Subject: Driverless pallet stacker, 1,000 kg

We are a small firm that builds driverless trucks to order, about 60 a year, each for a single customer. We need a laser-guided counterbalanced stacker with forks. It moves pallets between halls, conveyors and low racking where nobody is free to drive. Each customer wants other sensors and signals, so these must be easy to add.

It has to lift 1,000 kg at 600 mm from the fork face and bring the top of the forks to at least 1.5 m, at 100 mm/s or faster. Pallets are 800 or 1,000 x 1,200 mm to EN 13698, taken lengthwise. Forks are to ISO 2328 class 2A. Long runs should go at 1 m/s or more. Some sites have a short, dry ramp of 7% that it must climb laden.

Aisles are 3.2 m wide. Doorways leave 1.15 m of width and 2.5 m of height with the forks down. Sprinkler pipes hang at 2.9 m, and the truck must stay below them at full lift. One goods lift is 2.8 m deep and takes 3.5 t, truck and load together. Wall reflectors hang between 2.0 and 2.4 m.

Our chargers and spares are 24 V. It should run 6 hours on a charge, and one person must be able to change the battery without a crane. The halls are dry and dusty, 5 to 40 °C, with people on foot. ISO 3691-4 and ISO 22915-2 apply.

Material, bought parts and shop hours should stay under 40,000 euros a truck. We have machining, sheet metal, welding and painting in house, and local suppliers for castings, forgings, gears, plastics, heat treatment and circuit boards.

---

**What the load does to the balance**

The load wheels stand 200 mm behind the fork face, so the load's centre lies 800 mm ahead of their axle and tips with 1,000 x 0.8 = 800 kg m. I aim for 1,199 kg m on the other side, a margin of 1.5. With the drive wheel 840 mm behind the load axle, it carries 1,199 / 0.84 = 1,427 kg empty and (1,199 - 800) / 0.84 = 475 kg laden. That last number governs traction, braking and the ramp.

The 3.5 t lift decides where the ballast goes. About 1 t of steel at the nose works at a lever of some 0.8 m. At half that lever it would take 2 t, and the laden truck would pass 4 t. The aisle caps the other end. A 1,000 mm pallet's far corner sweeps 1.49 m about the load axle, so with 0.2 m to spare the nose may sweep 1.51 m. It sweeps 1.20 m.

**Three wheels, one of them driven**

One wheel at the nose drives and steers through ±90°, so the truck turns about the middle of its load axle. Three wheels also stand on an uneven floor without a pivoting axle.

The real alternative is a motor in each load wheel, where the laden weight is. It would climb better, but needs two drives and safety encoders, and a castor for 14 kN. I left it out with the cost aim in mind, but have not priced it.

The price is paid on the ramp. Laden at about 3,260 kg, 7% pulls with 3,260 x 9.81 x 0.07 = 2.24 kN. With the load uphill and the centre of gravity some 0.58 m up, the drive wheel carries about 6.2 kN, so the slope asks a friction of 0.36, or about 0.44 with a rolling resistance of 1.5%. Dry polyurethane can give that on a clean ramp; dust may not leave enough. The wheel needs about 340 N m; the 1.5 kW motor and 30:1 gearbox give 420 N m for a short time and 145 N m continuously.

**Turning a loaded wheel on the spot**

Steering the standing, empty truck asks an estimated 216 N m. A 200 W motor gives 1.27 N m; through 40:1 and a gear pair of 100 and 18 teeth that is 282 N m ideally and 228 N m after losses. A sealed crossed roller ring carries the drive unit. The pinion's hub runs in a needle bearing close to the teeth, because the gearbox's 20 mm shaft should not take the tooth force alone.

The pinion is case-hardened 16MnCr5, the gear 42CrMo4. Both pilots in the drive plate are machined in one set-up, since they set the 177 mm centre distance. The plate stands on four turned pillars, so no ballast rests on it.

**Ballast from plate, not from a pattern**

A cast iron weight would need a pattern for 60 trucks a year, and iron is 8% lighter than steel in the same room. I stack flame-cut S235 plates: three of 100 mm, one of 50 and six of 60 at each side, on four M20 rods. Left plates are right ones turned over. Each takes a lifting eye over its centre of gravity.

With these stacks alone the empty truck has 1,140 kg m about the load axle, and laden it would tip on 18% at travel height, just what ISO 22915-2 asks, and on about 16% at the 1,050 kg cut-out. A seventh layer of 60 mm would stand in the battery socket and the leads, and the sloping console leaves those little room to move up. So one more plate, 234 x 680 x 100 mm and 125 kg, is welded to the floor under the battery. At a lever of 0.475 m it adds 59 kg m.

**Lifting 1.6 m under the sprinklers**

On a foot 270 mm above the floor, a ram as long as the lift would be about 2.0 m high when closed and 3.6 m extended, through the pipes. A central ram with two leaf chains over sheaves moves the forks twice as far: 800 mm of stroke gives 1,600 mm. A single-stage mast whose top is 1,942 mm above the floor is enough; a second stage would only add channels and rollers. The chains' anchors can take up about 18 mm of stretch; after that the chains are changed.

The ram carries 2 x (1,000 + 150) x 9.81 = 22.6 kN, which is 115 bar on a 50 mm bore. The pack's 6.5 l/min raises the forks at 110 mm/s. A pressure sensor stops pump and drive above 1,050 kg.

Six rollers guide the carriage over a span of 393 mm. In the last 135 mm the top pair leaves the mast and the span falls to 223 mm. The load's couple of about 7.5 kN m then puts 7.5 / 0.223 / 2 = 17 kN on a roller. That is the price of a lower mast, and the permitted loads of roller and flange must still be checked against it. Each channel, 129 x 53 x 20, sees about 32 MPa from the same couple.

Each bought fork is 100 x 35: 500 x 9.81 x 600 / 20,400 mm³ = 144 MPa at the heel. Notches set the forks 300, 372 or 500 mm apart; 372 suits the pallet's openings.

**Load wheels at the edge of the doorway**

The tyres reach 508 mm from the middle, as wide a track as I want in a 1.15 m door. Each carries up to 13.7 kN. The 55 mm stub axle is welded through two plates. The load acts 93 mm out from the outer one, where the stress is 13,700 x 93 / 16,300 = 78 MPa. Bearings are sealed against dust.

**A chassis for laser, brake and welding torch**

At 60 a year, cut plate welded in jigs needs no dies. The chassis is S235, with S355 around mast and axles and in the drive's pillars. Mast and console sit in deliberate gaps of 2 and 1.5 mm a side, filled by picked shims, because weldments will not hold closer. Covers are folded 2 and 3 mm sheet.

**Seeing reflectors and feet**

A tube post lifts the navigation scanner's window to about 2.21 to 2.25 m, among the reflectors and above the mast. A raised load shades its rearward view. A safety scanner looks out through a slot 187 mm above the floor. Safety edges, a bumper and three stop buttons feed a two-channel relay, which takes the torque off both drives and can open two contactors in series. For a customer's extras, the carriage's sensor box and the Ethernet switch have free sockets. The input and output board is fully used by the standard truck, so a second one like it stands beside the traction controller. It is already on the supply and the CAN bus, and its other five plugs are free for further signals.

**Power and moving cables**

A lithium battery of 24 V and 200 Ah rolls out sideways on ten rollers: 120 kg at 2% rolling resistance is a pull of 24 N. A stop screw catches it after 250 mm, until the trolley is in place. Copper links join fuse, contactors and distribution block, which sit too close for heavy cable.

The drive's cables hang in a free loop to a clip on the steering axis. The carriage cables run over pulleys beside the chains, and sprung sliders keep them taut, with 45 mm to give as the chains stretch and wear.

**Putting it together and getting back in**

Rods and lower plates go in first, then the complete drive unit, the remaining plates, hydraulic pack, mast, wheels and forks. Backplate, post, battery and covers follow. A worn drive wheel comes out through the floor's well, with the truck on stands under four pads.

**Check against the brief**

- 1,000 kg at 600 mm: met by calculation against tipping, with a margin of 1.5; for the mast rollers at full lift it isn't shown yet.
- Fork height: met, 1,655 mm. Lift speed: met, 110 mm/s.
- Pallets and ISO 2328: met; lowered forks are 55 mm high.
- 1 m/s: met nose first, 1.17 m/s. Forks first it is held to 0.3 m/s, because no safety scanner looks that way and braking then lightens the drive wheel further. That can still crush someone against a wall, so a second safety scanner must watch the way ahead of the forks, laden too; its place has to be worked out.
- 7% ramp: missed as yet, because the load wheels have no brakes. The climb itself is to be tested, with dust on the ramp, and only with the load uphill; if the drive wheel slips, it needs a tyre with more grip. The laden truck therefore climbs forks first, at no more than 0.3 m/s. Forks downhill it holds only a little over 5%, so routes must forbid that. If it slides it can run someone down, so the load wheels must get spring-applied brakes that hold it on 7% either way, yet are too weak to tip it forward; they have to be sized and priced, and room made for them, as only 43 mm lie between wheel and chassis.
- Aisle: met, 2.89 m with 0.2 m clearance.
- Doorway: met, 1,017 mm wide and 2,260 mm high. Sprinklers: met, 2,564 mm at the backrest.
- Goods lift: depth met, 2,540 mm with a pallet. The mass estimate is 2,025 kg, but the pieces add up nearer 2,260 kg; laden, even that is 3.26 t. That leaves 7% for the load-wheel brakes, the second scanner and errors, so the mass is open until the truck is weighed.
- Reflectors: met with the forks low; a raised load hides those behind it, so every stacking place needs enough others in view. 24 V: met for the truck's voltage. Whether the buyer's chargers suit a lithium iron phosphate battery has to be asked; any that don't must be replaced.
- 6 hours: to be tested; 4.8 kWh allows a mean of 800 W.
- Battery change by one person: to be tested, with a roller trolley that is not part of the truck.
- Other sensors and signals: met. There are free sockets, and the second board has five free plugs.
- Dust and temperature: to be tested.
- ISO 22915-2: to be tested. I calculate 399 / (3,260 x 0.58) = 21% at travel height against 18% asked, and 359 / (3,310 x 0.58) = 18.7% at the 1,050 kg cut-out. The empty truck puts 1,427 kg on a drive wheel sold for 1,500, and more when braking or nose downhill, and steering asks about 216 of the 228 N m, so both must be checked, and a stronger wheel fitted if its maker doesn't allow the peak.
- ISO 3691-4: missed as yet, without the second scanner and the load-wheel brakes; to be tested once they are in.
- Cost: not costed; material, bought parts and shop hours must be priced against the 40,000 euros before release. Plate ballast, one driven wheel, the single-stage mast and bought drive units serve it.

The model below still lacks the load-wheel brakes and the second scanner. Both must be in it before it is released.

design.py (build123d, millimetres) builds the pieces and their assembly, and ends with product, the parts list, where each made piece names the folder of its shop programs. Its other words: bodies: what moves as one, the first standing still; joins: how the copies of a body hold; joints: a tree, each at 0 in the pose drawn; stops: copies that meet at the end of a range; couples: gears, screws, belts and cables; rolls: how it runs on the floor; springs: their two ends; cables: drawn only; order: each copy with the way it comes from, and how far; show: about six seconds of the product at work; along: threaded on before the wire is fixed; carries: the load of its use; yearly: how many are made in a year; spec: the ratings, loads, sizes and flows of such a product; drives: what moves each axis; tools: tool points with their payload. Part 1 of 6:

FILE: design.py
"""Autonomous forklift AGV: a laser-guided counterbalanced stacker for 1,000 kg at 600 mm, on one steered drive wheel and two load wheels.

x runs from the nose to the forks, x = 0 is the load axle, the battery door is on the left side (-y) when it travels nose first.
The plates and covers that exist once are dimensioned from that origin, as on the chassis drawing.
"""
import math
from functools import cache

from build123d import *


# ---------------------------------------------------------------- Chassis
SIDES = (-1, 1)  # left, right
BODY_Y, SIDE_T = 425, 6  # outer face of the side plates
INNER_Y = BODY_Y - SIDE_T
FLOOR_Z, FLOOR_T = 80, 20  # top of the floor plate
LEDGE_Y, FLARE_X, FLARE_END = 445, -400, (-165, 492)  # the floor stands out as a ledge and flares to the fenders
FLOOR_NOSE = [(-1070, 330), (-1040, 415)]
NOSE_X, NOSE_Z, NOSE_LEAN = -1017, 285, 7.5  # the side plates' front edge is upright to NOSE_Z, then leans back
ROOF_X, ROOF_Z, CONSOLE_SLOPE = -777, 1087, 43
CREST_X, BACK_X, BACK_Z = -581, -345, 1045
SILL_Z = 245
BULKHEAD_T, FRONT_BULKHEAD_X, BULKHEAD_FLANGE = 6, -606, 50
REAR_BULKHEAD_X = BACK_X - BULKHEAD_T
BOX_Y, BOX_T, BOX_Z, LID_T = 365, 10, 715, 3  # pump box
MAST_BULKHEAD_X, MAST_BULKHEAD_T, MAST_BULKHEAD_Z = -150, 10, 765
EAR_Y, EAR_Z = 372, 680
CHEEK_X = MAST_BULKHEAD_X + MAST_BULKHEAD_T
CHEEK_Y, CHEEK_T, CHEEK_FRONT, CHEEK_STEP_X, CHEEK_Z = 287, 15, 100, -55, 808  # CHEEK_Y: inner face
GUARD, GUARD_WALL, GUARD_R, GUARD_TOP = 110, 3, 6, 1180  # square tube beside the mast, on the left side only
FENDER_R, FENDER_T, FENDER_END = 160, 5, 28
BOSSES, BOSS_Z, BOSS_D, BOSS_BORE, BOSS_H = (-896, -434), 116, 48, 24, 8
JACKING_X, JACKING_Y, JACKING_PAD = (-830, -200), 385, (60, 20)  # under the floor: inside the safety edges, and 6 lower than they
HATCH_X, HATCH_Z, DOOR_GAP = (-578, -357), (223, 906), 1.5  # opening for the battery
RAIL_T, RAIL_Z, RAIL_DOOR_Y, RAIL_MITRE = {-1: 30, 1: 15}, (195, 265), -410, 60  # the battery's guides on the front and the rear bulkhead
BATTERY_ROLLER, BATTERY_ROLLER_Y, BATTERY_STUD = (10, 32, 20), range(-335, 246, 145), (10, 14)
BATTERY_STOP, HOLD_DOWN, HOLD_DOWN_Y, BATTERY_DRAW = (240, 8, 30), (40, 10), -345, 250  # DRAW: how far it comes out before its stop screw
CATCH, RETAINER, RETAINER_X = (12, 6, 40), (70, 26, 6), (-587, -545)
POST_GUSSET_Y, POST_GUSSET_Z = 95, ((850, 1028), (920, 970))  # at the front and at the rear bulkhead
CABLE_PORTS = {"front": (315, 855), "rear": (315, 640), "hose": (0, 310), "mast": (122, 380), "side": (-329, 230), "floor": (-480, 370), "nose": (-1010, 262)}
BUSH_HOLE, SMALL_BUSH_HOLE = 50, 16
TIE_HOLE, BULKHEAD_TIES = 6.6, [(352, z) for z in (200, 480, 760)]  # for push-in cable ties

# ---------------------------------------------------------------- Counterweight and drive
STEER_X, WELL_R = -840, 190
# With the counterweight the empty truck has 1,199 kg m about the load axle, 1.5 times the moment of 1,000 kg at 600.
# So laden, it tips forward on 21% with the forks at 300 and on 12% at full lift; ISO 22915-2 asks 18% and 4%.
WEIGHT_T, LOWER_LAYERS, UPPER_LAYERS = {"lower": 100, "middle": 50, "upper": 60}, 3, 6
WEIGHT_NOSE, WEIGHT_BACK, WEIGHT_Y = {"lower": [(-1026, 360), (-1000, 381)], "middle": [(-1075, 345), (-1048, 381)]}, -615, 410
LOWER_WEIGHT_Y, MIDDLE_WEIGHT_Y, UPPER_WEIGHT_Y, UPPER_WEIGHT_X = 70, 232, 150, -942
BAY_WEIGHT = (-592, -358), (-340, 340), (FLOOR_Z, FLOOR_Z + 100)  # the plate under the battery
CHASE_W, CHASE_HOLE = 36, 30  # the nose's leads rise in a chase in the plates, 30 behind the obstacle scanner's axis
LIFTING_EYES, EYE_THREAD = {"lower": (-806, 277), "middle": (-835, 317), "upper": (-778, 279)}, (12, 22)  # over each plate's centre of gravity
WELL_GUARD_Y, WELL_GUARD_Z, WELL_GUARD_T, WELL_GUARD_WINDOW, TONGUE_Y, TONGUE_HOLE = 108, (92, 409), 3, (68, 94), 95, 10
RODS, ROD_Y, ROD_HOLE, ROD_L = (-890, -680), 335, 24, 760
PLATE_Z, PLATE_T, PLATE_HOLE, PLATE_FRONT, PLATE_Y = 390, 20, 242, -1030, 226
PLATE_TOP = PLATE_Z + PLATE_T
PILLARS, PILLAR_D, PILLAR_SPIGOT, PILLAR_HOLE, PILLAR_THREAD, PILLAR_ROOM = (220, 384), 50, (24.5, 15), 25, (12, 28), 35
MIDDLE_WEIGHT_Z = FLOOR_Z + LOWER_LAYERS * WEIGHT_T["lower"]
UPPER_WEIGHT_Z = MIDDLE_WEIGHT_Z + WEIGHT_T["middle"]
WEIGHT_TOP = UPPER_WEIGHT_Z + UPPER_LAYERS * WEIGHT_T["upper"]
SLEW_BORE, SLEW_SPLIT, SLEW_D, SLEW_H, SLEW_SEAT = 160, 227, 295, 35, 4
SLEW_PCD, SLEW_SCREWS, SLEW_START, SLEW_COUNTERBORE = (184, 270), 12, (15, 0), (17.5, 10.8)  # size RU228: inner ring, outer ring
SLEW_TOP = PLATE_Z + SLEW_SEAT
SLEW_Z = SLEW_TOP - SLEW_H
MODULE, GEAR_TEETH, PINION_TEETH, BACKLASH = 3, 100, 18, 0.1
GEAR_W, GEAR_HUB, GEAR_PILOT, GEAR_BORE = 25, (210, 5), 4, 140
GEAR_Z = SLEW_Z - GEAR_HUB[1] - GEAR_W
PINION_X = STEER_X + MODULE * (GEAR_TEETH + PINION_TEETH) / 2
PINION_W, PINION_BORE, KEY_W, KEY_TO, KEY_R, ROOT_R = 29, 20, 6, 12.8, 0.5, 1.35
PINION_Z = GEAR_Z - 2
PLANETARY_PILOT, PLANETARY_NOSE, PLANETARY_SHAFT, PLANETARY_HOLES, PLANETARY = 50, 4, 40, 64, 40  # NOSE, SHAFT: how far the pilot and the shaft stand out of the flange
CARTRIDGE_FLANGE, CARTRIDGE_Z = (104, 10), PINION_Z + PINION_W + 2
NEEDLE_BEARING_BORE, NEEDLE_BEARING_OD, NEEDLE_BEARING_L = 35, 42, 20  # HK3520, close over the pinion's teeth
NEEDLE_BEARING_NEEDLE, NEEDLE_BEARING_N, NEEDLE_BEARING_WALL = 2.5, 36, 1.0
PLANETARY_Z, NEEDLE_Z = PLATE_TOP + CARTRIDGE_FLANGE[1], CARTRIDGE_Z + 0.5
NEEDLE_SEAT, NEEDLE_SHOULDER = NEEDLE_BEARING_OD - 0.02, NEEDLE_Z + NEEDLE_BEARING_L  # ground to N6
PINION_L, PINION_JOURNAL = PLANETARY_Z - PLANETARY_NOSE - 1 - PINION_Z, NEEDLE_BEARING_BORE - 0.01
PINION_HOLLOW = (27, PLANETARY_Z - PLANETARY_SHAFT - 1 - PINION_Z)  # from below, for the shaft's end washer
SERVO_Z, SERVO_D, SERVO_H, SERVO_PCD, SERVO_KEY = 95, 60, 137, 70, (4, 7)  # KEY: its width, and its top from the axis
SLEW_BORED, PLANETARY_BORED = SLEW_D + 0.1, PLANETARY_PILOT + 0.03
STEER_RANGE, STOP_R, STOP_ANGLE = 90, 135, 101
DRIVE_R, DRIVE_W, DRIVE_PCD = 125, 82, 84
HELICAL, BEVEL, LAYSHAFT_Y = 5, 6, 90  # the gearbox's two ratios
MOTOR_FOOT, MOTOR_D, MOTOR_TOP, MOTOR_SHAFT = 422, 160, 650, 19
TERMINAL_BOX, TERMINAL_BOX_Y, TERMINAL_BOX_H = (102, 136), 24, 70
ARM_T, ARM_W, ARM_Z = 5, 26, 805  # the arm that clamps the cables on the steering axis
BRAKE_H, BRAKE_PCD = 48, 112
ENCODERS = {"traction": (MOTOR_SHAFT, 84, 58, 72), "steering": (8, 56, 36, 46)}  # shaft, flange, body, and from screw to screw
ENCODER_H, ENCODER_SHAFT = 36, 26  # SHAFT: how far it reaches in

# ---------------------------------------------------------------- Load wheels
WHEEL_R, WHEEL_W, WHEEL_Y = 140, 100, 408  # WHEEL_Y: inner face
HUB_D, DISH_D, DISH_Z = 178, 150, 90
WHEEL_BEARING = (45, 85, 19)  # 6209
HUB_SHOULDER, WHEEL_SPACER, TYRE_STOP = 6, 26, (183, 4)
WHEEL_NUT_Z = HUB_SHOULDER + 2 * WHEEL_BEARING[2] + WHEEL_SPACER
AXLE_D, AXLE_THREAD, AXLE_END, AXLE_ROOT = 55, (40, 1.5), 84, -120
AXLE_RELIEF = (37.6, WHEEL_NUT_Z - 2, 3.15)
CAP_D, CAP_T, CAP_PCD, CAP_FLOOR = 114, 5, 100, DISH_Z - 2

# ---------------------------------------------------------------- Mast
MAST_Y, MAST_BACK, MAST_Z = 285, -28, (45, 1930)
CHANNEL_W, CHANNEL_H, CHANNEL_T = 129, 53, 20  # mast section for rollers of 88.4
MAST_FRONT, TRACK_X = MAST_BACK + CHANNEL_W, MAST_BACK + CHANNEL_W / 2
TOP_TIE_T, TOP_TIE_BACK, TOP_TIE_Y = 12, -87, 335
UPPER_STOP, LIFT_STOP_Y, UPPER_STOP_SCREWS, STOP_REACH = (84, 44, 15), 203, (-72, -47), -2
UPPER_STOP_Z, OVERRUN = MAST_Z[1] - UPPER_STOP[2], 15  # the ram's own end stops the lift; the upper stops lie so far beyond it
MID_TIE_Z, MID_TIE_H, MID_TIE_T = 1122, 75, 15
LOW_TIE_Z, LOW_TIE_H, LOW_TIE_T, LOWER_STOP_T = 150, 120, 25, 20
LUG_W, LUG_T, LUG_R, LUG_Z = 50, 30, 3, (295, 760)
SEAT_X, SEAT_Z, SEAT_T = (-110, -58), (215, 335), 20  # the lugs land on these
SHIM_T = CHEEK_Y - MAST_Y  # each shim is picked from 1 to 3 mm to fill the gap that the weldments leave
MAST_BOLT_X, MAST_BOLTS, CLAMP_BOLTS = -55, (725, 455), (410, 345)
CLAMP_W, CLAMP_H, CLAMP_T = 66, 112, 20
RAM_X, RAM_FOOT_Z, RAM_TOP, RAM_BORE, RAM_ROD, RAM_TUBE = 35, LOW_TIE_Z + LOW_TIE_H, 1225, 50, 35, 60
RAM_BOLT_Z, FOOT_T, FOOT_W, FOOT_FRONT, FOOT_HOLE = 1157, 20, 80, 72, 30.5
LIFT, LIFTED = 1600, 420  # whole travel of the forks, and how far they stand raised
SHEAVE_Z, CHAIN_Y, CHAIN_D = 1498, 70, 14
SHEAVE_D, SHEAVE_TREAD, SHEAVE_W, SHEAVE_Y, SHEAVE_GROOVE = 100, 76, 41, 51, (8, 30)
CHAIN_R = (SHEAVE_TREAD + CHAIN_D) / 2
SHEAVE_BEARING, SHEAVE_SHOULDER, CLIP_GROOVE = (30, 62, 16), 3, (65, 2.15)  # 6206 and DIN 472
CLIP_Z = SHEAVE_SHOULDER + 2 * SHEAVE_BEARING[2]
HEAD_D, HEAD_Y, HEAD_FLAT, HEAD_SOCKET, HEAD_SEAT = 60, 48, 22, (25, 20), 16
HEAD_FLAT_W, HEAD_BORE, HEAD_COUNTERBORE, HEAD_THREAD = 48, (HEAD_SOCKET[0] + 0.05, HEAD_SOCKET[1] + 2), 20, (12, 27)
HEAD_SHOULDER = SHEAVE_Y + SHEAVE_SHOULDER
SLEEVE_Y, SLEEVE_END, SLEEVE_D = HEAD_SHOULDER + 2 * SHEAVE_BEARING[2], 131.5, (39, 35)
PULLEY_D, PULLEY_ROOT, PULLEY_W, PULLEY_GROOVE = 112, 96, 24, 10
PULLEY_Y, PULLEY_R = CABLE_PORTS["mast"][0], PULLEY_ROOT / 2 + 3
ANCHOR_LUG_W, ANCHOR_LUG_T, ANCHOR_HOLE = 44, 20, 13
CARRIAGE_LUG_W, CARRIAGE_LUG_T, ANCHOR_EDGE = 50, 40, 20
LIMIT_Z, LIMIT_BRACKET, LIMIT_SCREWS_Y = (195, 1850), (88, 24, 5), (244, 274)
LIMIT_L, LIMIT_PITCH, LIMIT_GAP, LIMIT_EARLY = 50, 1, 2.5, (5, 30)  # the lower and the upper switch sense the stop ear's cam so far before the end of travel
CLAMP_STUD, LIMIT_LEAD_Y, LIMIT_LEAD_Z = (6, 9), 243, (1650, 1350, 950, 600)  # cable clamps
# Each carriage cable is clamped in a slider under the middle tie, which two springs push down with 15 to 28 N; it rises as the chains stretch and wear
GUIDE, GUIDE_THREAD, GUIDE_PITCH = (10, 120), (8, 13), 44  # shoulder screws ISO 7379
SLIDER, SLIDER_HOLE, SLIDER_TRAVEL = (MID_TIE_T, 64, 25), GUIDE[0] + 0.2, (-10, 45)
SLIDER_Z = MID_TIE_Z - GUIDE[1] - SLIDER_TRAVEL[0]
SPRING_WIRE, SPRING_D, SPRING_COILS, SPRING_FREE, SPRING_FITTED = 1, 14, 27, 135, MID_TIE_Z - SLIDER_Z - SLIDER[2]
SLIDER_STOP = (8, SPRING_FITTED - SLIDER_TRAVEL[1], *CLAMP_STUD)  # a pin that meets the tie before the springs close
KEEPER_W, KEEPER_FLAT, KEEPER_GAP, KEEPER_SCREWS = 16, 27, 2, (19, 31)  # FLAT: on top of the crosshead; GAP: over the pulley's rim

# ---------------------------------------------------------------- Carriage: ISO 2328 class 2A
FORK_Z, FORK_FACE, FORK_L, FORK_W, FORK_T, FORK_Y, FORK_TIP = 55 + LIFTED, 200, 1170, 100, 35, 250, 18
BAR_FACE, BAR_T, BAR_H, BAR_Y = FORK_FACE - FORK_T, 30, 70, 335
BAR_BACK = BAR_FACE - BAR_T
BAR_LOW = FORK_Z - FORK_T + 76
BAR_TOP = BAR_LOW + 407
LIP_T, LIP_H, LIP_SLOPE = 16, 13, 20
LIP_ROOT = LIP_T + LIP_H * math.tan(math.radians(LIP_SLOPE))
NOTCHES, NOTCH_W, NOTCH_DEEP = (-250, -186, -150, 150, 186, 250), 10.5, 10  # at 186 the forks run in the middle of an EN 13698-1 pallet's openings
HOOK_TOP, SHANK_TOP, FORK_DUCT_Z = 960, 975, 660
FORK_GROOVE, TIP_SENSOR, TIP_SENSOR_Z, TIP_POCKET = 7, (32, 20, 10), FORK_Z - 14, (24, 105, 140)  # POCKET: width, and where it opens to the side
# Six combined bearings of size 4.058; the top pair leaves the mast in the last 135 of the lift
ROLLER, ROLLER_Z, ROLLER_COLLAR, ROLLER_PIN = (45, 88.4, 30), (492, 715, 885), (59, 10.5), 18
SIDE_ROLLER, SIDE_ROLLER_PROUD = (10, 26, 18), 3.5
ROLLER_KEY_B, ROLLER_KEY_H, ROLLER_KEY_L, ROLLER_KEY_CHAMFER = 6, 6, 14, 0.3  # DIN 6885 B: it sets each side roller's axle square to the lift
ROLLER_KEYWAY = (ROLLER[0] / 2 - 3.5, ROLLER[0] / 2 + 2.8)  # its floors in pin and plate
ROLLER_AT = [(TRACK_X + s * 0.3, z) for s, z in zip((-1, 1, 1), ROLLER_Z)]  # the lowest rollers bear on the rear flanges, the others on the front
ROLLER_PLATE_Y, ROLLER_PLATE_T, ROLLER_PLATE_Z, ROLLER_HOLE = 200, 20, (450, 925), ROLLER[0] + 0.02
ROLLER_WASHER = (13, 60, 8)  # hardened; it bridges the pin's seat and carries the screw's preload to the plate
ROLLER_SHIM = 0.5  # picked to leave 0.5 between the side rollers and the welded mast's webs
ROLLER_Y = ROLLER_PLATE_Y + ROLLER_PLATE_T + ROLLER_SHIM + ROLLER_COLLAR[1]
ROLLER_KEY_Z = ROLLER_PLATE_Y - ROLLER_Y + ROLLER_KEY_L / 2  # along the pin: it lies against the end washer
STOP_EAR, EAR_X, CAM_X = (LOW_TIE_Z + LIFTED, UPPER_STOP_Z - OVERRUN - LIFT + LIFTED), -14, -22  # meets the lower and the upper stop
EAR_CAM = (LIMIT_Z[0] - LIMIT_EARLY[0] + LIFTED, LIMIT_Z[1] + LIMIT_EARLY[1] - LIFT + LIFTED)
CARRIAGE_LUG_Z, WIRE_Y, WIRE_X, WIRE_Z = 556, 165, 20, 770
HOOK_PLAY, PALLET_SWITCH_DROP = 0.6, 30  # the switch hangs low enough to see the deck of an empty pallet
BACKREST_Y, BACKREST_Z, BACKREST_W, BACKREST_T = 381, (1092, 1380), 40, 8  # centre line of the hoop
BACKREST_R, BACKREST_END, BACKREST_BARS = (45, 28), 280, (-250, 0, 250)
LEG_BOLTS = (560, 868, 895)

# ---------------------------------------------------------------- Covers
SKIN, BRACKET_T, FOLD_GAP = 2, 3, 0.3
DOOR_FRONT, DOOR_RETURN, DOOR_CORNER_Y, DOOR_Z = 90, 30, 345, (290, 848)  # FRONT, RETURN: ahead of the side plates' edge
CONSOLE_LIP_Z, CONSOLE_BACK = 820, -742
COVER_GAP, COVER_SHIM_W = 1.5, 18  # console and deck drop in with this gap at each side; at their screws it is filled by a shim picked from 0.5 to 3
COVER_Y, DECK_T, DECK_FLANGES, DECK_RESTS = INNER_Y - COVER_GAP, 3, (34, 38), (-700, 180)  # at the sides, at the back
COVER_SCREWS = {"console": [(-754, 1070), (-754, 1027)], "deck": [(-597, 1069)]}
SCREEN, SCREEN_WINDOW, SCREEN_CUT, SCREEN_AT = (215, 190), (174, 142), (197, 172), 141  # AT: down the console from its top edge
SWITCH_ROW, BUTTON_ROW, BUTTON_PITCH, BUTTON_HOLE = 268, 313, 80, 22.3
PULL, PULL_CUT = (54, 114), (40, 100)
NOSE_PULL, SIDE_PULL, NOSE_LOCK, SIDE_LOCK, LOCK_HOLE = (72, 573), (-404, 658), (44, 800), (-404, 565), (19.2, 16.2)
NOSE_HINGES, SIDE_HINGES, HINGE, HINGE_T, HINGE_HOLES = (383, 738), (362, 765), 50, 5, 30
SIDE_DOOR_DEEP, LATCH_PLAY, LID_FLANGE = 11.5, 0.4, 20
APRON_Z, APRON_RAIL_T, APRON_SCREW_Z = (215, 288), 5, 243
SKIRT, SKIRT_T, SKIRT_TOP = [(-1075, 335), (-1046, BODY_Y)], 3, 180
SHELF, SHELF_T, SHELF_BACK = [(-1115, 385), (-1060, LEDGE_Y)], 8, -1034
SHELF_TOP = FLOOR_Z + SHELF_T
EDGE_Z, EDGE_W, BUMPER_W = 46, 17, 25
STRIP_X, STRIP_W, STRIP_L, STRIP_T = -1103, 18, 756, 4
SIDE_STOP, RATING_PLATE, RATING_T, RATING_AT = (-466, 1018), (114, 78), 1, (-590, 1006)
SIDE_SENSOR_AT = (-390, 358)

# ---------------------------------------------------------------- Post and scanners
POST_X, POST_W, POST_H, POST_WALL, POST_R, POST_Z = -674, 120, 80, 4, 8, (850, 2040)
POST_FRONT = POST_X - POST_W / 2
POST_FOOT, POST_BOLTS = (190, 180, 8), (136, 130)
TRAY, TRAY_H, TRAY_T, TRAY_POSTS = [(-885, 55), (-815, 135), (-552, 135)], 55, 3, ((-805, -580), 100)
SCANNER_X, SCANNER_PLATE_Z, SCANNER_PLATE_T, SCANNER_HOLES = -770, POST_Z[1] + TRAY_T + 45, 5, 64
TRAY_SENSOR_X, TRAY_SENSOR_Z = -657, 2074
TOWER_X, TOWER_Z, TOWER_SCREWS, TOWER_CABLE_Z, TOWER_BRACKET_T = -775, 1540, (1562, 1588), 1490, 6
LOOP_CLIP_Z, CLIP_BORE, CLIP_R, CLIP_EAR = 920, 42, 24, 35
ANTENNA, SERVICE_SOCKET = (-718, -94), (-758, 129)
LOW_SCANNER_X, LOW_SCANNER_Z, LOW_BRACKET = -1050, 125, (28, 36, 62)  # its beam lies 187 above the floor

# ---------------------------------------------------------------- Electrics and hydraulics
BATTERY, BATTERY_AT, BATTERY_Z, BATTERY_RIB = (198, 630, 520), (-468, -35), 232, (15, 15)
POLES, POLE_H = ((58, -10), (18, -60)), 14
SOCKET_AT, SOCKET_CUT, SOCKET_SCREWS = (-250, 855), (72, 36), 96
PACK_X, PACK_Z, PACK_BOLTS, JUNCTION, JUNCTION_AT = -248, 560, 98, (120, 100, 45), (260, 400)
BACKPLATE_X, BACKPLATE_T, BACKPLATE_Y, BACKPLATE_Z, BACKPLATE_FLANGE = -958, 3, 414, (450, 800), 18
BACKPLATE_POST, BACKPLATE_POST_Z, BACKPLATE_SCREWS = (8, 30, 230), 565, (798, 190)
TOP_ROW, LOW_ROW, DUCT = 740, 555, 657  # heights of the units, and of the cable runs between them
BACKPLATE_TIES = [(y, z) for y in (-300, -225, 50, 170, 300) for z in (462, DUCT)]
UNITS = {  # y of each copy, z, width, height, depth on the backplate
    "Main fuse": ((-343,), TOP_ROW, 56, 100, 40), "Main contactor": ((-272, -186), TOP_ROW, 80, 90, 60), "Distribution block": ((-72,), TOP_ROW, 140, 90, 50),
    "Vehicle controller": ((260,), TOP_ROW, 200, 110, 55), "Control fuse": ((-343,), LOW_ROW + 50, 48, 50, 30), "Traction controller": ((-150,), LOW_ROW, 170, 150, 65),
    "Steering controller": ((0,), LOW_ROW, 110, 150, 50), "DC converter": ((110,), LOW_ROW, 90, 150, 36)}
DIN_RAIL, DIN_H, DIN_MODULES = (270, LOW_ROW, 200), 100, {"Safety relay": (220, 68), "Ethernet switch": (279, 35), "Wireless client": (326, 45)}
PLUG_L = 8
TERMINALS = {  # keyed plugs and covered lugs: face, place along it, height above the unit's base, diameter of the lead
    "Main fuse": {"in": ("top", 0, 22, 16), "tap": ("bottom", -5.5, 16, 5)},
    "Main contactor": {"coil": ("bottom", 0, 52, 5)},
    "Distribution block": {"B-": ("top", -42, 26, 16), "pump +": ("top", 30, 12, 11), "pump -": ("top", 10, 12, 11),
                           "converter": ("bottom", 22, 10, 5), "steering": ("bottom", 44, 24, 7)},
    "Vehicle controller": {"supply": ("bottom", -76, 10, 5), "drives": ("bottom", -76, 21, 5), "board": ("bottom", -76, 42, 5), "relay": ("bottom", -40, 14, 5), "Ethernet": ("bottom", 12, 14, 5),
                           "screen": ("top", -66, 20, 6), "service": ("top", -48, 20, 5), "navigation": ("top", -78, 34, 6), "battery": ("top", 5, 20, 5), "mast": ("top", 40, 25, 8)},
    "Control fuse": {"in": ("top", -5.5, 16, 5), "out": ("top", 5.5, 16, 5)},
    "Traction controller": {"safety": ("top", -10, 58, 5), "motor": ("bottom", 25, 34, 38), "encoder": ("bottom", 55, 43, 5),
                            "key": ("bottom", 66, 12, 5), "CAN": ("bottom", 66, 56, 5), "CAN out": ("bottom", -60, 56, 5)},
    "Steering controller": {"supply": ("top", -28, 24, 7), "safety": ("top", 10, 42, 5), "CAN in": ("top", 30, 21, 5), "motor": ("bottom", 22, 30, 7), "encoder": ("bottom", 34, 30, 5),
                            "key in": ("bottom", 8, 12, 5), "key out": ("bottom", -10, 12, 5), "CAN out": ("bottom", -28, 40, 5)},
    "DC converter": {"B-": ("top", -22, 10, 5), "board": ("top", 9, 30, 5), "key in": ("top", 24, 31, 5), "controller": ("top", 24, 10, 5), "key out": ("bottom", -20, 12, 5), "relay": ("bottom", 20, 20, 5), "second board": ("bottom", 0, 20, 5)},
    "Safety relay": {"contactor 1": ("top", -22, 52, 5), "contactor 2": ("top", -8, 52, 5), "steering": ("top", -22, 65, 5), "traction": ("top", -8, 65, 5), "valve in": ("top", 8, 65, 5),
                     "console stop": ("top", 22, 65, 5), "valve out": ("top", 8, 42, 5), "left stop": ("top", 22, 42, 5), "fork tips": ("top", 8, 28, 5), "right stop": ("top", 22, 28, 5),
                     "status": ("top", 0, 14, 5), "supply in": ("bottom", -22, 20, 5), "brake": ("bottom", -22, 42, 5), "scanner": ("bottom", -8, 60, 5), "bumper": ("bottom", 8, 60, 4),
                     "left edge": ("bottom", 22, 14, 4), "right edge": ("bottom", 22, 26, 4), "supply out": ("bottom", 14, 44, 5), "speed": ("bottom", -22, 60, 5), "angle": ("bottom", -8, 30, 5)},
    "Ethernet switch": {"controller": ("top", -7, 14, 5), "wireless": ("top", 7, 14, 5), "supply in": ("bottom", -7, 44, 5), "supply out": ("bottom", 7, 44, 5), "scanner": ("bottom", 0, 62, 5)},
    "Wireless client": {"Ethernet": ("top", 0, 14, 5), "antenna": ("top", 5, 62, 4), "supply": ("bottom", 0, 44, 5)},
    "Mast junction box": {"left carriage": ("left", 18, 36, 6), "right carriage": ("left", -10, 36, 6), "height": ("left", -34, 32, 4), "lower limit": ("left", -34, 19, 4), "upper limit": ("left", -22, 22, 6),
                          "pressure": ("top", -24, 25, 4), "controller": ("top", 0, 25, 8), "relay": ("top", 24, 14, 5), "side": ("bottom", 0, 25, 4)}}
LINK_W, LINK_T, LINK_LEVEL, LINK_POST = 20, 5, 34, (18, 20)  # copper links of 100 mm2, which lie on M8 terminal posts so high above the backplate
LINK_POSTS = {  # to the right of the unit's middle, above it, and the way in which the link leaves, in degrees from the right upward
    "Main fuse": [(0, 24, 0)], "Main contactor": [(-15, 24, 180), (15, 24, 0)], "Distribution block": [(-43, 24, 180), (-45, -32.5, 270), (-19, -32.5, 270)],
    "Traction controller": [(33, 62.5, 90), (59, 62.5, 90)]}
BOARD, BOARD_HOLES, BOARD_AT, BOARD_T, BOARD_LIFT = (130, 90), (120, 80), ((75, TOP_ROW), (-320, 525)), 1.6, 9
BOARD_PLUGS = {"supply": (-44, -37), "bus": (-22, -37), "pump": (-45, 37), "valve": (-29, 37), "tower": (-10, 37), "buttons": (14, 37), "sensors": (41, 37)}

# ---------------------------------------------------------------- Threads
PITCH = {3: 0.5, 4: 0.7, 5: 0.8, 6: 1, 8: 1.25, 10: 1.5, 12: 1.75, 16: 2, 20: 2.5}
CLEAR = {3: 3.4, 4: 4.5, 5: 5.5, 6: 6.6, 8: 9, 10: 11, 12: 13.5, 16: 17.5, 20: 22}
CLINCH_HOLE, STANDOFF_HOLE = 6.4, 4.2
UP, DOWN, AHEAD, ASTERN = (0, 0, 1), (0, 0, -1), (1, 0, 0), (-1, 0, 0)
BASE, HUNG = (Align.CENTER, Align.CENTER, Align.MIN), (Align.CENTER, Align.CENTER, Align.MAX)
CUT = Mode.SUBTRACT


# ================================================================ Helpers
def sin(degrees):
    return math.sin(math.radians(degrees))


def cos(degrees):
    return math.cos(math.radians(degrees))


def tan(degrees):
    return math.tan(math.radians(degrees))


def on(point, z_dir=UP, x_dir=None):
    """A place at a point, with its z along z_dir."""
    return Plane(origin=point, x_dir=x_dir or ((0, 1, 0) if abs(z_dir[0]) > 0.99 else AHEAD), z_dir=z_dir).location


def across(side, x, y, z):
    """A place on that side of the truck whose z points outward."""
    return on((x, side * y, z), (0, side, 0))


def circle_of(diameter, count, start=0.0):
    return [(diameter / 2 * cos(start + 360 * k / count), diameter / 2 * sin(start + 360 * k / count)) for k in range(count)]


def corners(a, b):
    return [(i * a / 2, j * b / 2) for i in SIDES for j in SIDES]


def both_sides(half):
    """A plan outline from its right half."""
    return [*half, *[(x, -y, *r) for x, y, *r in reversed(half)]]


def outline(points):
    """A face through (u, v) corners; a third number rounds that corner."""
    if sum(a[0] * b[1] - b[0] * a[1] for a, b in zip(points, [*points[1:], points[0]])) < 0:
        points = points[::-1]
    face = Face(Wire.make_polygon([p[:2] for p in points]))
    for u, v, radius in (p for p in points if len(p) == 3):
        face = face.fillet_2d(radius, [face.vertices().sort_by_distance((u, v, 0))[0]])
    return face


def block(xs, ys, zs, mode=Mode.ADD):
    with Locations((sum(xs) / 2, sum(ys) / 2, sum(zs) / 2)):
        Box(abs(xs[1] - xs[0]), abs(ys[1] - ys[0]), abs(zs[1] - zs[0]), mode=mode)


def round_bar(d, z0, z1, place=Location(), mode=Mode.ADD):
    with Locations(place * Pos(0, 0, min(z0, z1))):
        Cylinder(d / 2, abs(z1 - z0), align=BASE, mode=mode)


def turned(points, edge=0.0, place=Location(), mode=Mode.ADD):
    """Revolves (diameter, z) corners about z; square outer corners off the axis get a chamfer of edge."""
    pts = [Vector(d / 2, z) for d, z in points]
    hand = sum(a.cross(b).Z for a, b in zip(pts, [*pts[1:], pts[0]]))
    section = []
    for a, p, b in zip([pts[-1], *pts], pts, [*pts[1:], pts[0]]):
        come, go = (p - a).normalized(), (b - p).normalized()
        broken = edge and p.X > 0 and come.cross(go).Z * hand > 0 and abs(come.dot(go)) < 0.01 and min((p - a).length, (b - p).length) > 2.2 * edge
        section += [p - come * edge, p + go * edge] if broken else [p]
    revolve(place * Face(Wire.make_polygon([(p.X, 0, p.Y) for p in section])), Axis(place), mode=mode)


def drill(places, d, depth=60.0, start=0.0):
    """Holes down the -z of each place."""
    with Locations(*[p * Pos(0, 0, -start) for p in places]):
        Cylinder(d / 2, depth, align=HUNG, mode=CUT)


def tap_blind(places, d, depth, start=0.0):
    """Blind threads, with the tap drill's hole three pitches deeper."""
    core, end = d - PITCH[d], -start - depth - 3 * PITCH[d]
    for place in places:
        turned([(0, -start), (d, -start), (d, -start - depth), (core, -start - depth), (core, end), (0, end - core / 2 / tan(59))], place=place, mode=CUT)


def countersink(places, d, sunk=0.0):
    """Holes for ISO 10642 screws whose heads lie at the places."""
    for place in places:
        turned([(0, sunk), (2.24 * d + 2 * sunk, sunk), (CLEAR[d], (CLEAR[d] - 2.24 * d) / 2), (CLEAR[d], -30), (0, -30)], place=place, mode=CUT)


def fold(t, inward, *panels, radius=None):
    """Bent sheet from the corners of its panels on one skin; the metal lies toward inward from the first.
    Each panel is bent from the first earlier one whose edge it shares; other shared edges are corner seams."""
    radius = radius or t
    panels = [[Vector(p) for p in panel] for panel in panels]
    edges = lambda pts: list(zip(pts, [*pts[1:], pts[0]]))
    normal = lambda pts: sum((a.cross(b) for a, b in edges(pts)), Vector()).normalized()

    def shared(one, two):
        for i, (a, b) in enumerate(edges(one)):
            way = (b - a).normalized()
            for j, (c, d) in enumerate(edges(two)):
                low, high = sorted(((c - a).dot(way), (d - a).dot(way)))
                if max((c - a).cross(way).length, (d - a).cross(way).length) < 1e-4 and min(high, (b - a).length) - max(low, 0) > 1:
                    return i, j, (d - c).dot(way) > 0

    if normal(panels[0]).dot(Vector(inward)) > 0:
        panels[0].reverse()
    setback, bends = [[0.0] * len(p) for p in panels], []
    for k in range(1, len(panels)):
        neighbours = [n for n in range(k) if shared(panels[n], panels[k])]
        if shared(panels[neighbours[0]], panels[k])[2]:
            panels[k].reverse()
        for n in neighbours:
            i, j, _ = shared(panels[n], panels[k])
            a, b = edges(panels[n])[i]
            angle = normal(panels[n]).get_angle(normal(panels[k]))
            convex = normal(panels[n]).cross(normal(panels[k])).dot(b - a) > 0
            bent = n == neighbours[0]
            setback[n][i] = setback[k][j] = (radius + t * convex) * tan(angle / 2) if bent else t * tan(angle / 2) + FOLD_GAP
            bends += [(n, i, k, j, angle, convex)] * bent
    flats = []
    for pts, backs in zip(panels, setback):
        up = normal(pts)
        lines = [(a + up.cross((b - a).normalized()) * back, (b - a).normalized()) for (a, b), back in zip(edges(pts), backs)]
        flats.append([p + u * ((q - p).cross(v).dot(up) / u.cross(v).dot(up)) for (p, u), (q, v) in zip([lines[-1], *lines], lines)])
    solids = [Solid.extrude(Face(Wire.make_polygon(flat)), normal(flat) * -t) for flat in flats]
    for n, i, k, j, angle, convex in bends:
        (a, b), (c, d), up = edges(flats[n])[i], edges(flats[k])[j], normal(flats[n])
        way, count = (b - a).normalized(), len(flats[n])
        relief = [t * any(e[:2] == (n, (i + step) % count) for e in bends) for step in (-1, 1)]
        a, b = a + way * max((d - a).dot(way), relief[0]), a + way * min((c - a).dot(way), (b - a).length - relief[1])
        axis = Axis(a - up * (radius + t), way) if convex else Axis(a + up * radius, -way)
        solids.append(Solid.revolve(Face(Wire.make_polygon([a, b, b - up * t, a - up * t])), angle, axis))
    add(solids)


def walls(plan, z0, z1):
    """Upright panels along a line in plan."""
    return [[(*a, z0), (*b, z0), (*b, z1), (*a, z1)] for a, b in zip(plan, plan[1:])]


def inset(plan, by):
    """A line in plan, moved to its right."""
    pts = [Vector(p) for p in plan]
    ways = [(b - a).normalized() for a, b in zip(pts, pts[1:])]
    moved = [p + (u + v).cross(Vector(UP)) * (by / (1 + u.dot(v))) for p, u, v in zip(pts, [ways[0], *ways], [*ways, ways[-1]])]
    return [(p.X, p.Y) for p in moved]


def round_the_nose(half):
    """A line from the left side round the nose to the right side, from its right half."""
    return [*[(x, -y) for x, y in reversed(half)], *half]


def gear_outline(teeth, start=0.0):
    """Involute teeth of 20 degrees, the first centred on start."""
    pitch = MODULE * teeth / 2
    base, tip, root = pitch * cos(20), pitch + MODULE, pitch - 1.25 * MODULE
    involute = lambda r: math.degrees(math.tan(a := math.acos(min(base / r, 1))) - a)
    half = lambda r: 90 / teeth - math.degrees(BACKLASH / 2 / pitch) + involute(pitch) - involute(r)
    polar = lambda r, a: Vector(r * cos(a), r * sin(a))
    low, edges = max(base, root), []
    radii = [low + (tip - low) * (k / 4) ** 1.5 for k in range(5)]
    for middle in (start + 360 * k / teeth for k in range(teeth)):
        for way in SIDES:
            edges.append(Edge.make_spline([polar(r, middle + way * half(r)) for r in radii]))
            if low > root:
                edges.append(Edge.make_line(polar(root, middle + way * half(low)), polar(low, middle + way * half(low))))
        edges.append(Edge.make_three_point_arc(*[polar(tip, middle + way * half(tip)) for way in (-1, 0, 1)]))
        edges.append(Edge.make_three_point_arc(*[polar(root, middle + a) for a in (half(low), 180 / teeth, 360 / teeth - half(low))]))
    return Face(Wire(edges))


# ================================================================ Places that pieces share
def nose(ahead, y, z):
    """A point that lies so far ahead of the side plates' leaning edge."""
    return (NOSE_X + (z - NOSE_Z) * tan(NOSE_LEAN) - ahead / cos(NOSE_LEAN), y, z)


def crease(ahead, y):
    """Where such points meet the console's slope."""
    return nose(ahead, y, (nose(ahead, 0, 0)[0] - ROOF_X + ROOF_Z / tan(CONSOLE_SLOPE)) / (1 / tan(CONSOLE_SLOPE) - tan(NOSE_LEAN)))


def on_console(y, down):
    return on((ROOF_X - down * cos(CONSOLE_SLOPE), y, ROOF_Z - down * sin(CONSOLE_SLOPE)), CONSOLE_OUT, (0, -1, 0))


def on_nose_door(y, z):
    return on(nose(DOOR_FRONT, y, z), NOSE_OUT, NOSE_UP)


def on_backplate(y, z):
    return on((BACKPLATE_X, y, z), ASTERN, (0, -1, 0))


def on_steering(z):
    return Pos(STEER_X, 0, z)


def unit_holes(name):
    w, h = UNITS[name][2:4]
    return corners(w - 12, h - 20) if w > 150 else [(s * (w / 2 - 6), 0) for s in SIDES]


def terminal(name, which):
    """Where a plug stands on its unit, with z along its lead."""
    face, along, out, _ = TERMINALS[name][which]
    w, h = (DIN_MODULES[name][1] + 24, DIN_H) if name in DIN_MODULES else UNITS[name][2:4] if name in UNITS else JUNCTION[:2]
    way = 1 if face in ("top", "left") else -1
    return on((-along, way * h / 2, out), (0, way, 0)) if face in ("top", "bottom") else on((way * (w / 2 - 12), along, out), (way, 0, 0))


def link_posts(name):
    """The tops of a unit's terminal posts, with x along their links."""
    return [Pos(-y, z, LINK_LEVEL) * Rot(Z=180 - way) for y, z, way in LINK_POSTS.get(name, ())]


def on_apron(side, part):
    """A place on the apron's corner panel, so far from its front."""
    a, b = (Vector(x, side * y, APRON_SCREW_Z) for x, y in APRON[:2])
    return on(a + (b - a) * part, tuple((b - a).normalized().cross(Vector(0, 0, -side))), UP)


NOSE_OUT, NOSE_UP = (-cos(NOSE_LEAN), 0, sin(NOSE_LEAN)), (sin(NOSE_LEAN), 0, cos(NOSE_LEAN))
CONSOLE_OUT = (-sin(CONSOLE_SLOPE), 0, cos(CONSOLE_SLOPE))
APRON = [nose(u, y, NOSE_Z)[:2] for u, y in ((DOOR_FRONT, DOOR_CORNER_Y), (DOOR_RETURN, BODY_Y), (DOOR_GAP, BODY_Y))]
LEDGE = [(NOSE_X, LEDGE_Y), (FLARE_X, LEDGE_Y), FLARE_END]
WHEELS = [across(s, 0, WHEEL_Y, WHEEL_R) for s in SIDES]
ROLLERS = [on((x, s * ROLLER_Y, z), (0, s, 0), (-s, 0, 0)) for s in SIDES for x, z in ROLLER_AT]
HEAD_ENDS = [across(s, RAM_X, 0, SHEAVE_Z) for s in SIDES]
PINION_AXIS, CARTRIDGE_PLACE = Pos(PINION_X, 0, PLANETARY_Z), Pos(PINION_X, 0, PLATE_TOP)
SERVO_PLACE = PINION_AXIS * Pos(0, 0, SERVO_Z)
ENCODER_PLACES = {"traction": on_steering(MOTOR_TOP + BRAKE_H), "steering": SERVO_PLACE * Pos(0, 0, SERVO_H)}
DRIVE_AXLE = on((STEER_X, 0, DRIVE_R), (0, 1, 0))
HINGES = [*[on(nose(0, s * BODY_Y, z), (0, s, 0), NOSE_OUT) for s in SIDES for z in NOSE_HINGES], *[across(-1, HATCH_X[0], BODY_Y, z) for z in SIDE_HINGES]]
PULLS = [*[on_nose_door(s * NOSE_PULL[0], NOSE_PULL[1]) * Rot(Z=90) for s in SIDES], across(-1, SIDE_PULL[0], BODY_Y, SIDE_PULL[1])]
LOCKS = [*[on_nose_door(s * NOSE_LOCK[0], NOSE_LOCK[1]) for s in SIDES], across(-1, SIDE_LOCK[0], BODY_Y, SIDE_LOCK[1])]
SWITCHES = [on_console(k * BUTTON_PITCH, SWITCH_ROW) for k in (-1, 0, 1)]  # stop button, mode selector, key switch
BUTTONS = [on_console(k * BUTTON_PITCH, BUTTON_ROW) for k in (-1, 0, 1)]
STOP_BOXES = [across(s, SIDE_STOP[0], BODY_Y, SIDE_STOP[1]) for s in SIDES]
TRAY_SENSORS = [on((TRAY[0][0], 0, TRAY_SENSOR_Z), ASTERN, UP), *[on((TRAY_SENSOR_X, s * TRAY[2][1], TRAY_SENSOR_Z), (0, s, 0), UP) for s in SIDES]]
GUARD_PLACE = Pos(CHEEK_FRONT - GUARD / 2, -CHEEK_Y - CHEEK_T - GUARD / 2, WHEEL_R + FENDER_R)
SIDE_SENSOR = on((CHEEK_FRONT - GUARD, *SIDE_SENSOR_AT), ASTERN, UP)
LIMIT_SWITCHES = [on((MAST_BACK - t, ROLLER_PLATE_Y + ROLLER_PLATE_T / 2, z), ASTERN) for t, z in zip((LOW_TIE_T, LIMIT_BRACKET[2]), LIMIT_Z)]
LIMIT_TIPS = [on((CAM_X - LIMIT_GAP, *tuple(at.position)[1:]), ASTERN) for at in LIMIT_SWITCHES]
SLIDERS = [Pos(MAST_BACK - MID_TIE_T / 2, s * PULLEY_Y, SLIDER_Z) for s in SIDES]
GUIDES = [on((MAST_BACK - MID_TIE_T / 2, s * PULLEY_Y + v * GUIDE_PITCH / 2, MID_TIE_Z), DOWN) for s in SIDES for v in SIDES]
SLIDER_CLAMP = on((SLIDER[0] / 2, 0, SLIDER[2] / 2), AHEAD, UP)
SLIDER_STOP_PLACE = Pos(0, 9, SLIDER[2])
KEEPERS = [Pos(RAM_X, 0, SHEAVE_Z) * Rot(Z=90 - 90 * s) for s in SIDES]
HEAD_PLACE = on((RAM_X, 0, SHEAVE_Z), (0, 1, 0), UP)
LIMIT_LEAD_CLAMPS = [on((MAST_BACK, LIMIT_LEAD_Y, z), ASTERN, UP) for z in LIMIT_LEAD_Z]
STOP_POSTS = [Pos(STEER_X + STOP_R * cos(STOP_ANGLE), s * STOP_R * sin(STOP_ANGLE), PLATE_TOP) for s in SIDES]
TIP_PADS = [Pos(-960, s * 340, FLOOR_Z - FLOOR_T) for s in SIDES]
JACKING_PADS = [on((x, s * JACKING_Y, FLOOR_Z - FLOOR_T), DOWN) for s in SIDES for x in JACKING_X]
ROD_PLACES = [Pos(x, s * ROD_Y, WEIGHT_TOP) for s in SIDES for x in RODS]
PILLAR_PLACES = [on_steering(FLOOR_Z) * Pos(*p) for p in corners(*PILLARS)]
UNIT_PLACES = {**{name: [on_backplate(y, z) for y in ys] for name, (ys, z, *_) in UNITS.items()}, **{name: [on_backplate(y, DIN_RAIL[1])] for name, (y, _) in DIN_MODULES.items()},
               "Mast junction box": [on((MAST_BULKHEAD_X, *JUNCTION_AT), ASTERN, (0, -1, 0))]}
POST_PLACES = {name: [at * post for at in UNIT_PLACES[name] for post in link_posts(name)] for name in LINK_POSTS}
B_PLUS = [*POST_PLACES["Main fuse"], *POST_PLACES["Main contactor"], POST_PLACES["Distribution block"][0]]
LINKS = {"Supply link": list(zip(B_PLUS[::2], B_PLUS[1::2])), "Traction link": list(zip(POST_PLACES["Distribution block"][1:], POST_PLACES["Traction controller"]))}  # from post to post
CLIPS = [Pos(POST_FRONT, 0, LOOP_CLIP_Z), on((STEER_X, TERMINAL_BOX_Y, ARM_Z), AHEAD, (0, 1, 0))]
RAIL_FACES = {-1: FRONT_BULKHEAD_X + BULKHEAD_T + RAIL_T[-1], 1: REAR_BULKHEAD_X - RAIL_T[1]}
BATTERY_ROLLERS = [on((RAIL_FACES[end], y, BATTERY_Z - BATTERY_ROLLER[1] / 2), (-end, 0, 0)) for end in SIDES for y in BATTERY_ROLLER_Y]
BATTERY_PLACE, HOLD_DOWN_Z = Pos(*BATTERY_AT, BATTERY_Z), BATTERY_Z + BATTERY[2] + BATTERY_RIB[1] + 2
TIP_SENSOR_PLACE = Pos(FORK_FACE + FORK_L - 4 - TIP_SENSOR[0] / 2, 0, TIP_SENSOR_Z)
DECK_RIM = ROOF_Z + (BACK_Z - ROOF_Z) * (REAR_BULKHEAD_X - CREST_X) / (BACK_X - CREST_X)
FIXED_ANCHORS = [Pos(RAM_X - CHAIN_R, s * CHAIN_Y, MID_TIE_Z) for s in SIDES]
MOVING_ANCHORS = [Pos(RAM_X + CHAIN_R, s * CHAIN_Y, CARRIAGE_LUG_Z) for s in SIDES]
TRAY_STANDOFFS = [Pos(x, s * TRAY_POSTS[1], POST_Z[1]) for x in TRAY_POSTS[0] for s in SIDES]
BOARD_PLACES = [on_backplate(*at) * Pos(0, 0, BOARD_LIFT) for at in BOARD_AT]  # the second is free for the customer's signals
BATTERY_ENDS = [BATTERY_AT[1] + s * BATTERY[1] / 2 for s in SIDES]

# Screws: (standard, thread, length, the places of their heads). They are class 8.8, the roller screws 10.9, and those named so go in with medium-strength thread lock, as do the nuts.
SCREWS = {
    "Hinge screw": ("ISO10642", 5, 10, [h * Pos(s * HINGE_HOLES / 2, v * HINGE_HOLES / 2, HINGE_T) for s in SIDES for h in HINGES for v in SIDES]),
    "Cover screw": ("ISO7380", 5, 16, [*[across(s, x, BODY_Y, z) for cover in COVER_SCREWS.values() for s in SIDES for x, z in cover],
                                      *[on((BACK_X, s * 250, BACK_Z - 22), AHEAD) for s in SIDES]]),
    "Lid screw, thread lock": ("ISO7380", 5, 12, [Pos(x, s * (BOX_Y - BOX_T / 2), BOX_Z + LID_T) for s in SIDES for x in (BACK_X + 25, MAST_BULKHEAD_X - 25)]),
    "Apron screw, thread lock": ("ISO7380", 5, 8, [on((APRON[0][0], 0, APRON_SCREW_Z), ASTERN), *[on_apron(s, part) for s in SIDES for part in (0.35, 0.7)]]),
    "Rating plate screw": ("ISO7380", 3, 6, [across(-1, RATING_AT[0] + u, BODY_Y + RATING_T, RATING_AT[1] + v) for u, v in corners(RATING_PLATE[0] - 12, RATING_PLATE[1] - 12)]),
    "Stop box screw": ("ISO4762", 4, 8, [box * Pos(s * 20, s * 24, 2.5) for box in STOP_BOXES for s in SIDES]),
    "Side sensor screw": ("ISO4762", 3, 16, [SIDE_SENSOR * Pos(s * 18, 0, 12) for s in SIDES]),
    "Edge screw": ("ISO4762", 6, 30, [Pos(x, s * y, FLOOR_Z) for s in SIDES for x, y in ((-925, 436), (-471, 436), (-230, 469))]),
    "Shelf screw": ("ISO7380", 8, 25, [Pos(-1052, y, SHELF_TOP) for y in (-300, -130, 130, 300)]),
    "Bumper screw": ("ISO7380", 5, 25, [Pos(STRIP_X, y, SHELF_TOP + STRIP_T) for y in (-330, -110, 110, 330)]),
    "Low bracket screw, thread lock": ("ISO4762", 5, 10, [Pos(LOW_SCANNER_X, s * (LOW_BRACKET[2] - 9), SHELF_TOP + BRACKET_T) for s in SIDES]),
    "Low scanner screw": ("ISO4762", 4, 12, [on((LOW_SCANNER_X, s * 14, LOW_SCANNER_Z - BRACKET_T), DOWN) for s in SIDES]),
    "Well guard screw, thread lock": ("ISO7380", 6, 16, [on((PLATE_FRONT - WELL_GUARD_T, s * TONGUE_Y, PLATE_Z + PLATE_T / 2), ASTERN) for s in SIDES]),
    "Pillar screw": ("ISO4762", 12, 35, [at * Pos(0, 0, PLATE_TOP + 6 - FLOOR_Z) for at in PILLAR_PLACES]),
    "Slewing ring screw": ("ISO4762", 10, 35, [on((STEER_X + u, v, SLEW_Z + SLEW_COUNTERBORE[1]), DOWN) for u, v in circle_of(SLEW_PCD[1], SLEW_SCREWS, SLEW_START[1])]),
    "Drive unit screw": ("ISO4762", 10, 110, [on_steering(MOTOR_FOOT) * Pos(*p) for p in circle_of(SLEW_PCD[0], SLEW_SCREWS, SLEW_START[0])]),
    "Drive wheel screw": ("ISO4762", 10, 25, [on((STEER_X + u, 4, DRIVE_R + v), (0, -1, 0)) for u, v in circle_of(DRIVE_PCD, 5)]),
    "Brake screw": ("ISO4762", 6, 60, [on_steering(MOTOR_TOP + BRAKE_H) * Pos(*p) for p in circle_of(BRAKE_PCD, 3, 60)]),

    **{name: ("ISO4762", 4, 10, [ENCODER_PLACES[drive] * Pos(0, s * ENCODERS[drive][3] / 2, 3) for s in SIDES])
       for name, drive in (("Encoder screw, thread lock", "traction"), ("Steering encoder screw, thread lock", "steering"))},
    "Cable arm screw": ("ISO4762", 5, 12, [across(1, STEER_X + sum(TERMINAL_BOX) / 2, TERMINAL_BOX_Y + ARM_T, MOTOR_TOP - z) for z in (15, 55)]),
    "Arm clip screw, thread lock": ("ISO4762", 4, 10, [CLIPS[1] * on((-TOWER_BRACKET_T, 0, CLIP_EAR), ASTERN)]),
    "Planetary gearbox screw": ("ISO4762", 6, 35, [PINION_AXIS * Pos(*p, 10) for p in corners(PLANETARY_HOLES, PLANETARY_HOLES)]),
    "Hub clamp screw, thread lock": ("ISO4762", 3, 10, [PINION_AXIS * on((9.5, -4, SERVO_Z - 7), (0, -1, 0))]),
    "Steering motor screw": ("ISO4762", 4, 16, [SERVO_PLACE * Pos(*p, 6) for p in circle_of(SERVO_PCD, 4)]),
    "Pinion screw, thread lock": ("ISO4762", 6, 20, [on((PINION_X, 0, PINION_Z + PINION_HOLLOW[1] - 4), DOWN)]),
    "Hub cap screw": ("ISO7380", 5, 12, [wheel * Pos(*p, DISH_Z + CAP_T) for wheel in WHEELS for p in circle_of(CAP_PCD, 3, 90)]),
    "Mast bolt": ("ISO4017", 16, 45, [across(s, MAST_BOLT_X, CHEEK_Y + CHEEK_T, z) for s in SIDES for z in MAST_BOLTS]),
    "Clamp bolt": ("ISO4017", 16, 65, [across(s, MAST_BOLT_X, CHEEK_Y + CHEEK_T + CLAMP_T, z) for s in SIDES for z in CLAMP_BOLTS]),
    "Lower stop screw": ("ISO4762", 10, 35, [on((MAST_BACK - LOW_TIE_T / 2, s * LIFT_STOP_Y + v * 14, LOW_TIE_Z - LOWER_STOP_T), DOWN) for s in SIDES for v in SIDES]),
    "Upper stop screw": ("ISO4762", 10, 25, [on((x, s * LIFT_STOP_Y, UPPER_STOP_Z), DOWN) for s in SIDES for x in UPPER_STOP_SCREWS]),
    "Limit bracket screw": ("ISO7380", 6, 12, [on((MAST_BACK - LIMIT_BRACKET[2], y, LIMIT_Z[1]), ASTERN) for y in LIMIT_SCREWS_Y]),
    "Cylinder screw": ("ISO4762", 10, 35, [on((MAST_BACK - MID_TIE_T, 0, RAM_BOLT_Z), ASTERN)]),
    "Crosshead screw": ("ISO4762", 12, 40, [Pos(RAM_X, 0, SHEAVE_Z + HEAD_SEAT)]),
    "Keeper screw, thread lock": ("ISO4762", 5, 12, [at * Pos(0, y, KEEPER_FLAT + BRACKET_T) for at in KEEPERS for y in KEEPER_SCREWS]),
    "Pulley screw, thread lock": ("ISO4762", 12, 30, [end * Pos(0, 0, SLEEVE_END + 6) for end in HEAD_ENDS]),
    "Roller screw, thread lock": ("ISO4762", 12, 30, [at * on((0, 0, ROLLER_PLATE_Y - ROLLER_WASHER[2] - ROLLER_Y), DOWN) for at in ROLLERS]),
    "Fork lock screw": ("ISO4762", 10, 45, [Pos(BAR_FACE - 9, s * FORK_Y, HOOK_TOP) for s in SIDES]),
    "Tip sensor screw": ("ISO4762", 3, 12, [Pos(0, s * FORK_Y) * TIP_SENSOR_PLACE * on((-8, v * 6, -2), DOWN) for s in SIDES for v in SIDES]),
    "Backrest screw": ("ISO4762", 10, 25, [across(s, BAR_FACE - BAR_T / 2, BAR_Y + BACKREST_T, z) for s in SIDES for z in LEG_BOLTS]),
    "Distributor screw": ("ISO4762", 5, 40, [Pos(BAR_FACE - BAR_T / 2, s * 95, BAR_LOW + BAR_H + 30) for s in SIDES]),
    "Pallet switch screw": ("ISO4762", 5, 12, [on((BAR_FACE + 4, s * 30, CARRIAGE_LUG_Z), AHEAD) for s in SIDES]),
    "Height encoder screw": ("ISO4762", 5, 12, [on((MAST_BACK + 4, WIRE_Y - 15, LOW_TIE_Z + z), AHEAD) for z in (15, 105)]),
    "Pack screw": ("ISO4762", 10, 30, [on((CHEEK_X, 0, PACK_Z + s * 41), AHEAD) for s in SIDES]),
    "Pack tie screw": ("ISO4762", 6, 90, [on((PACK_X + u, 45, PACK_Z + v), (0, 1, 0)) for u, v in corners(PACK_BOLTS, PACK_BOLTS)]),
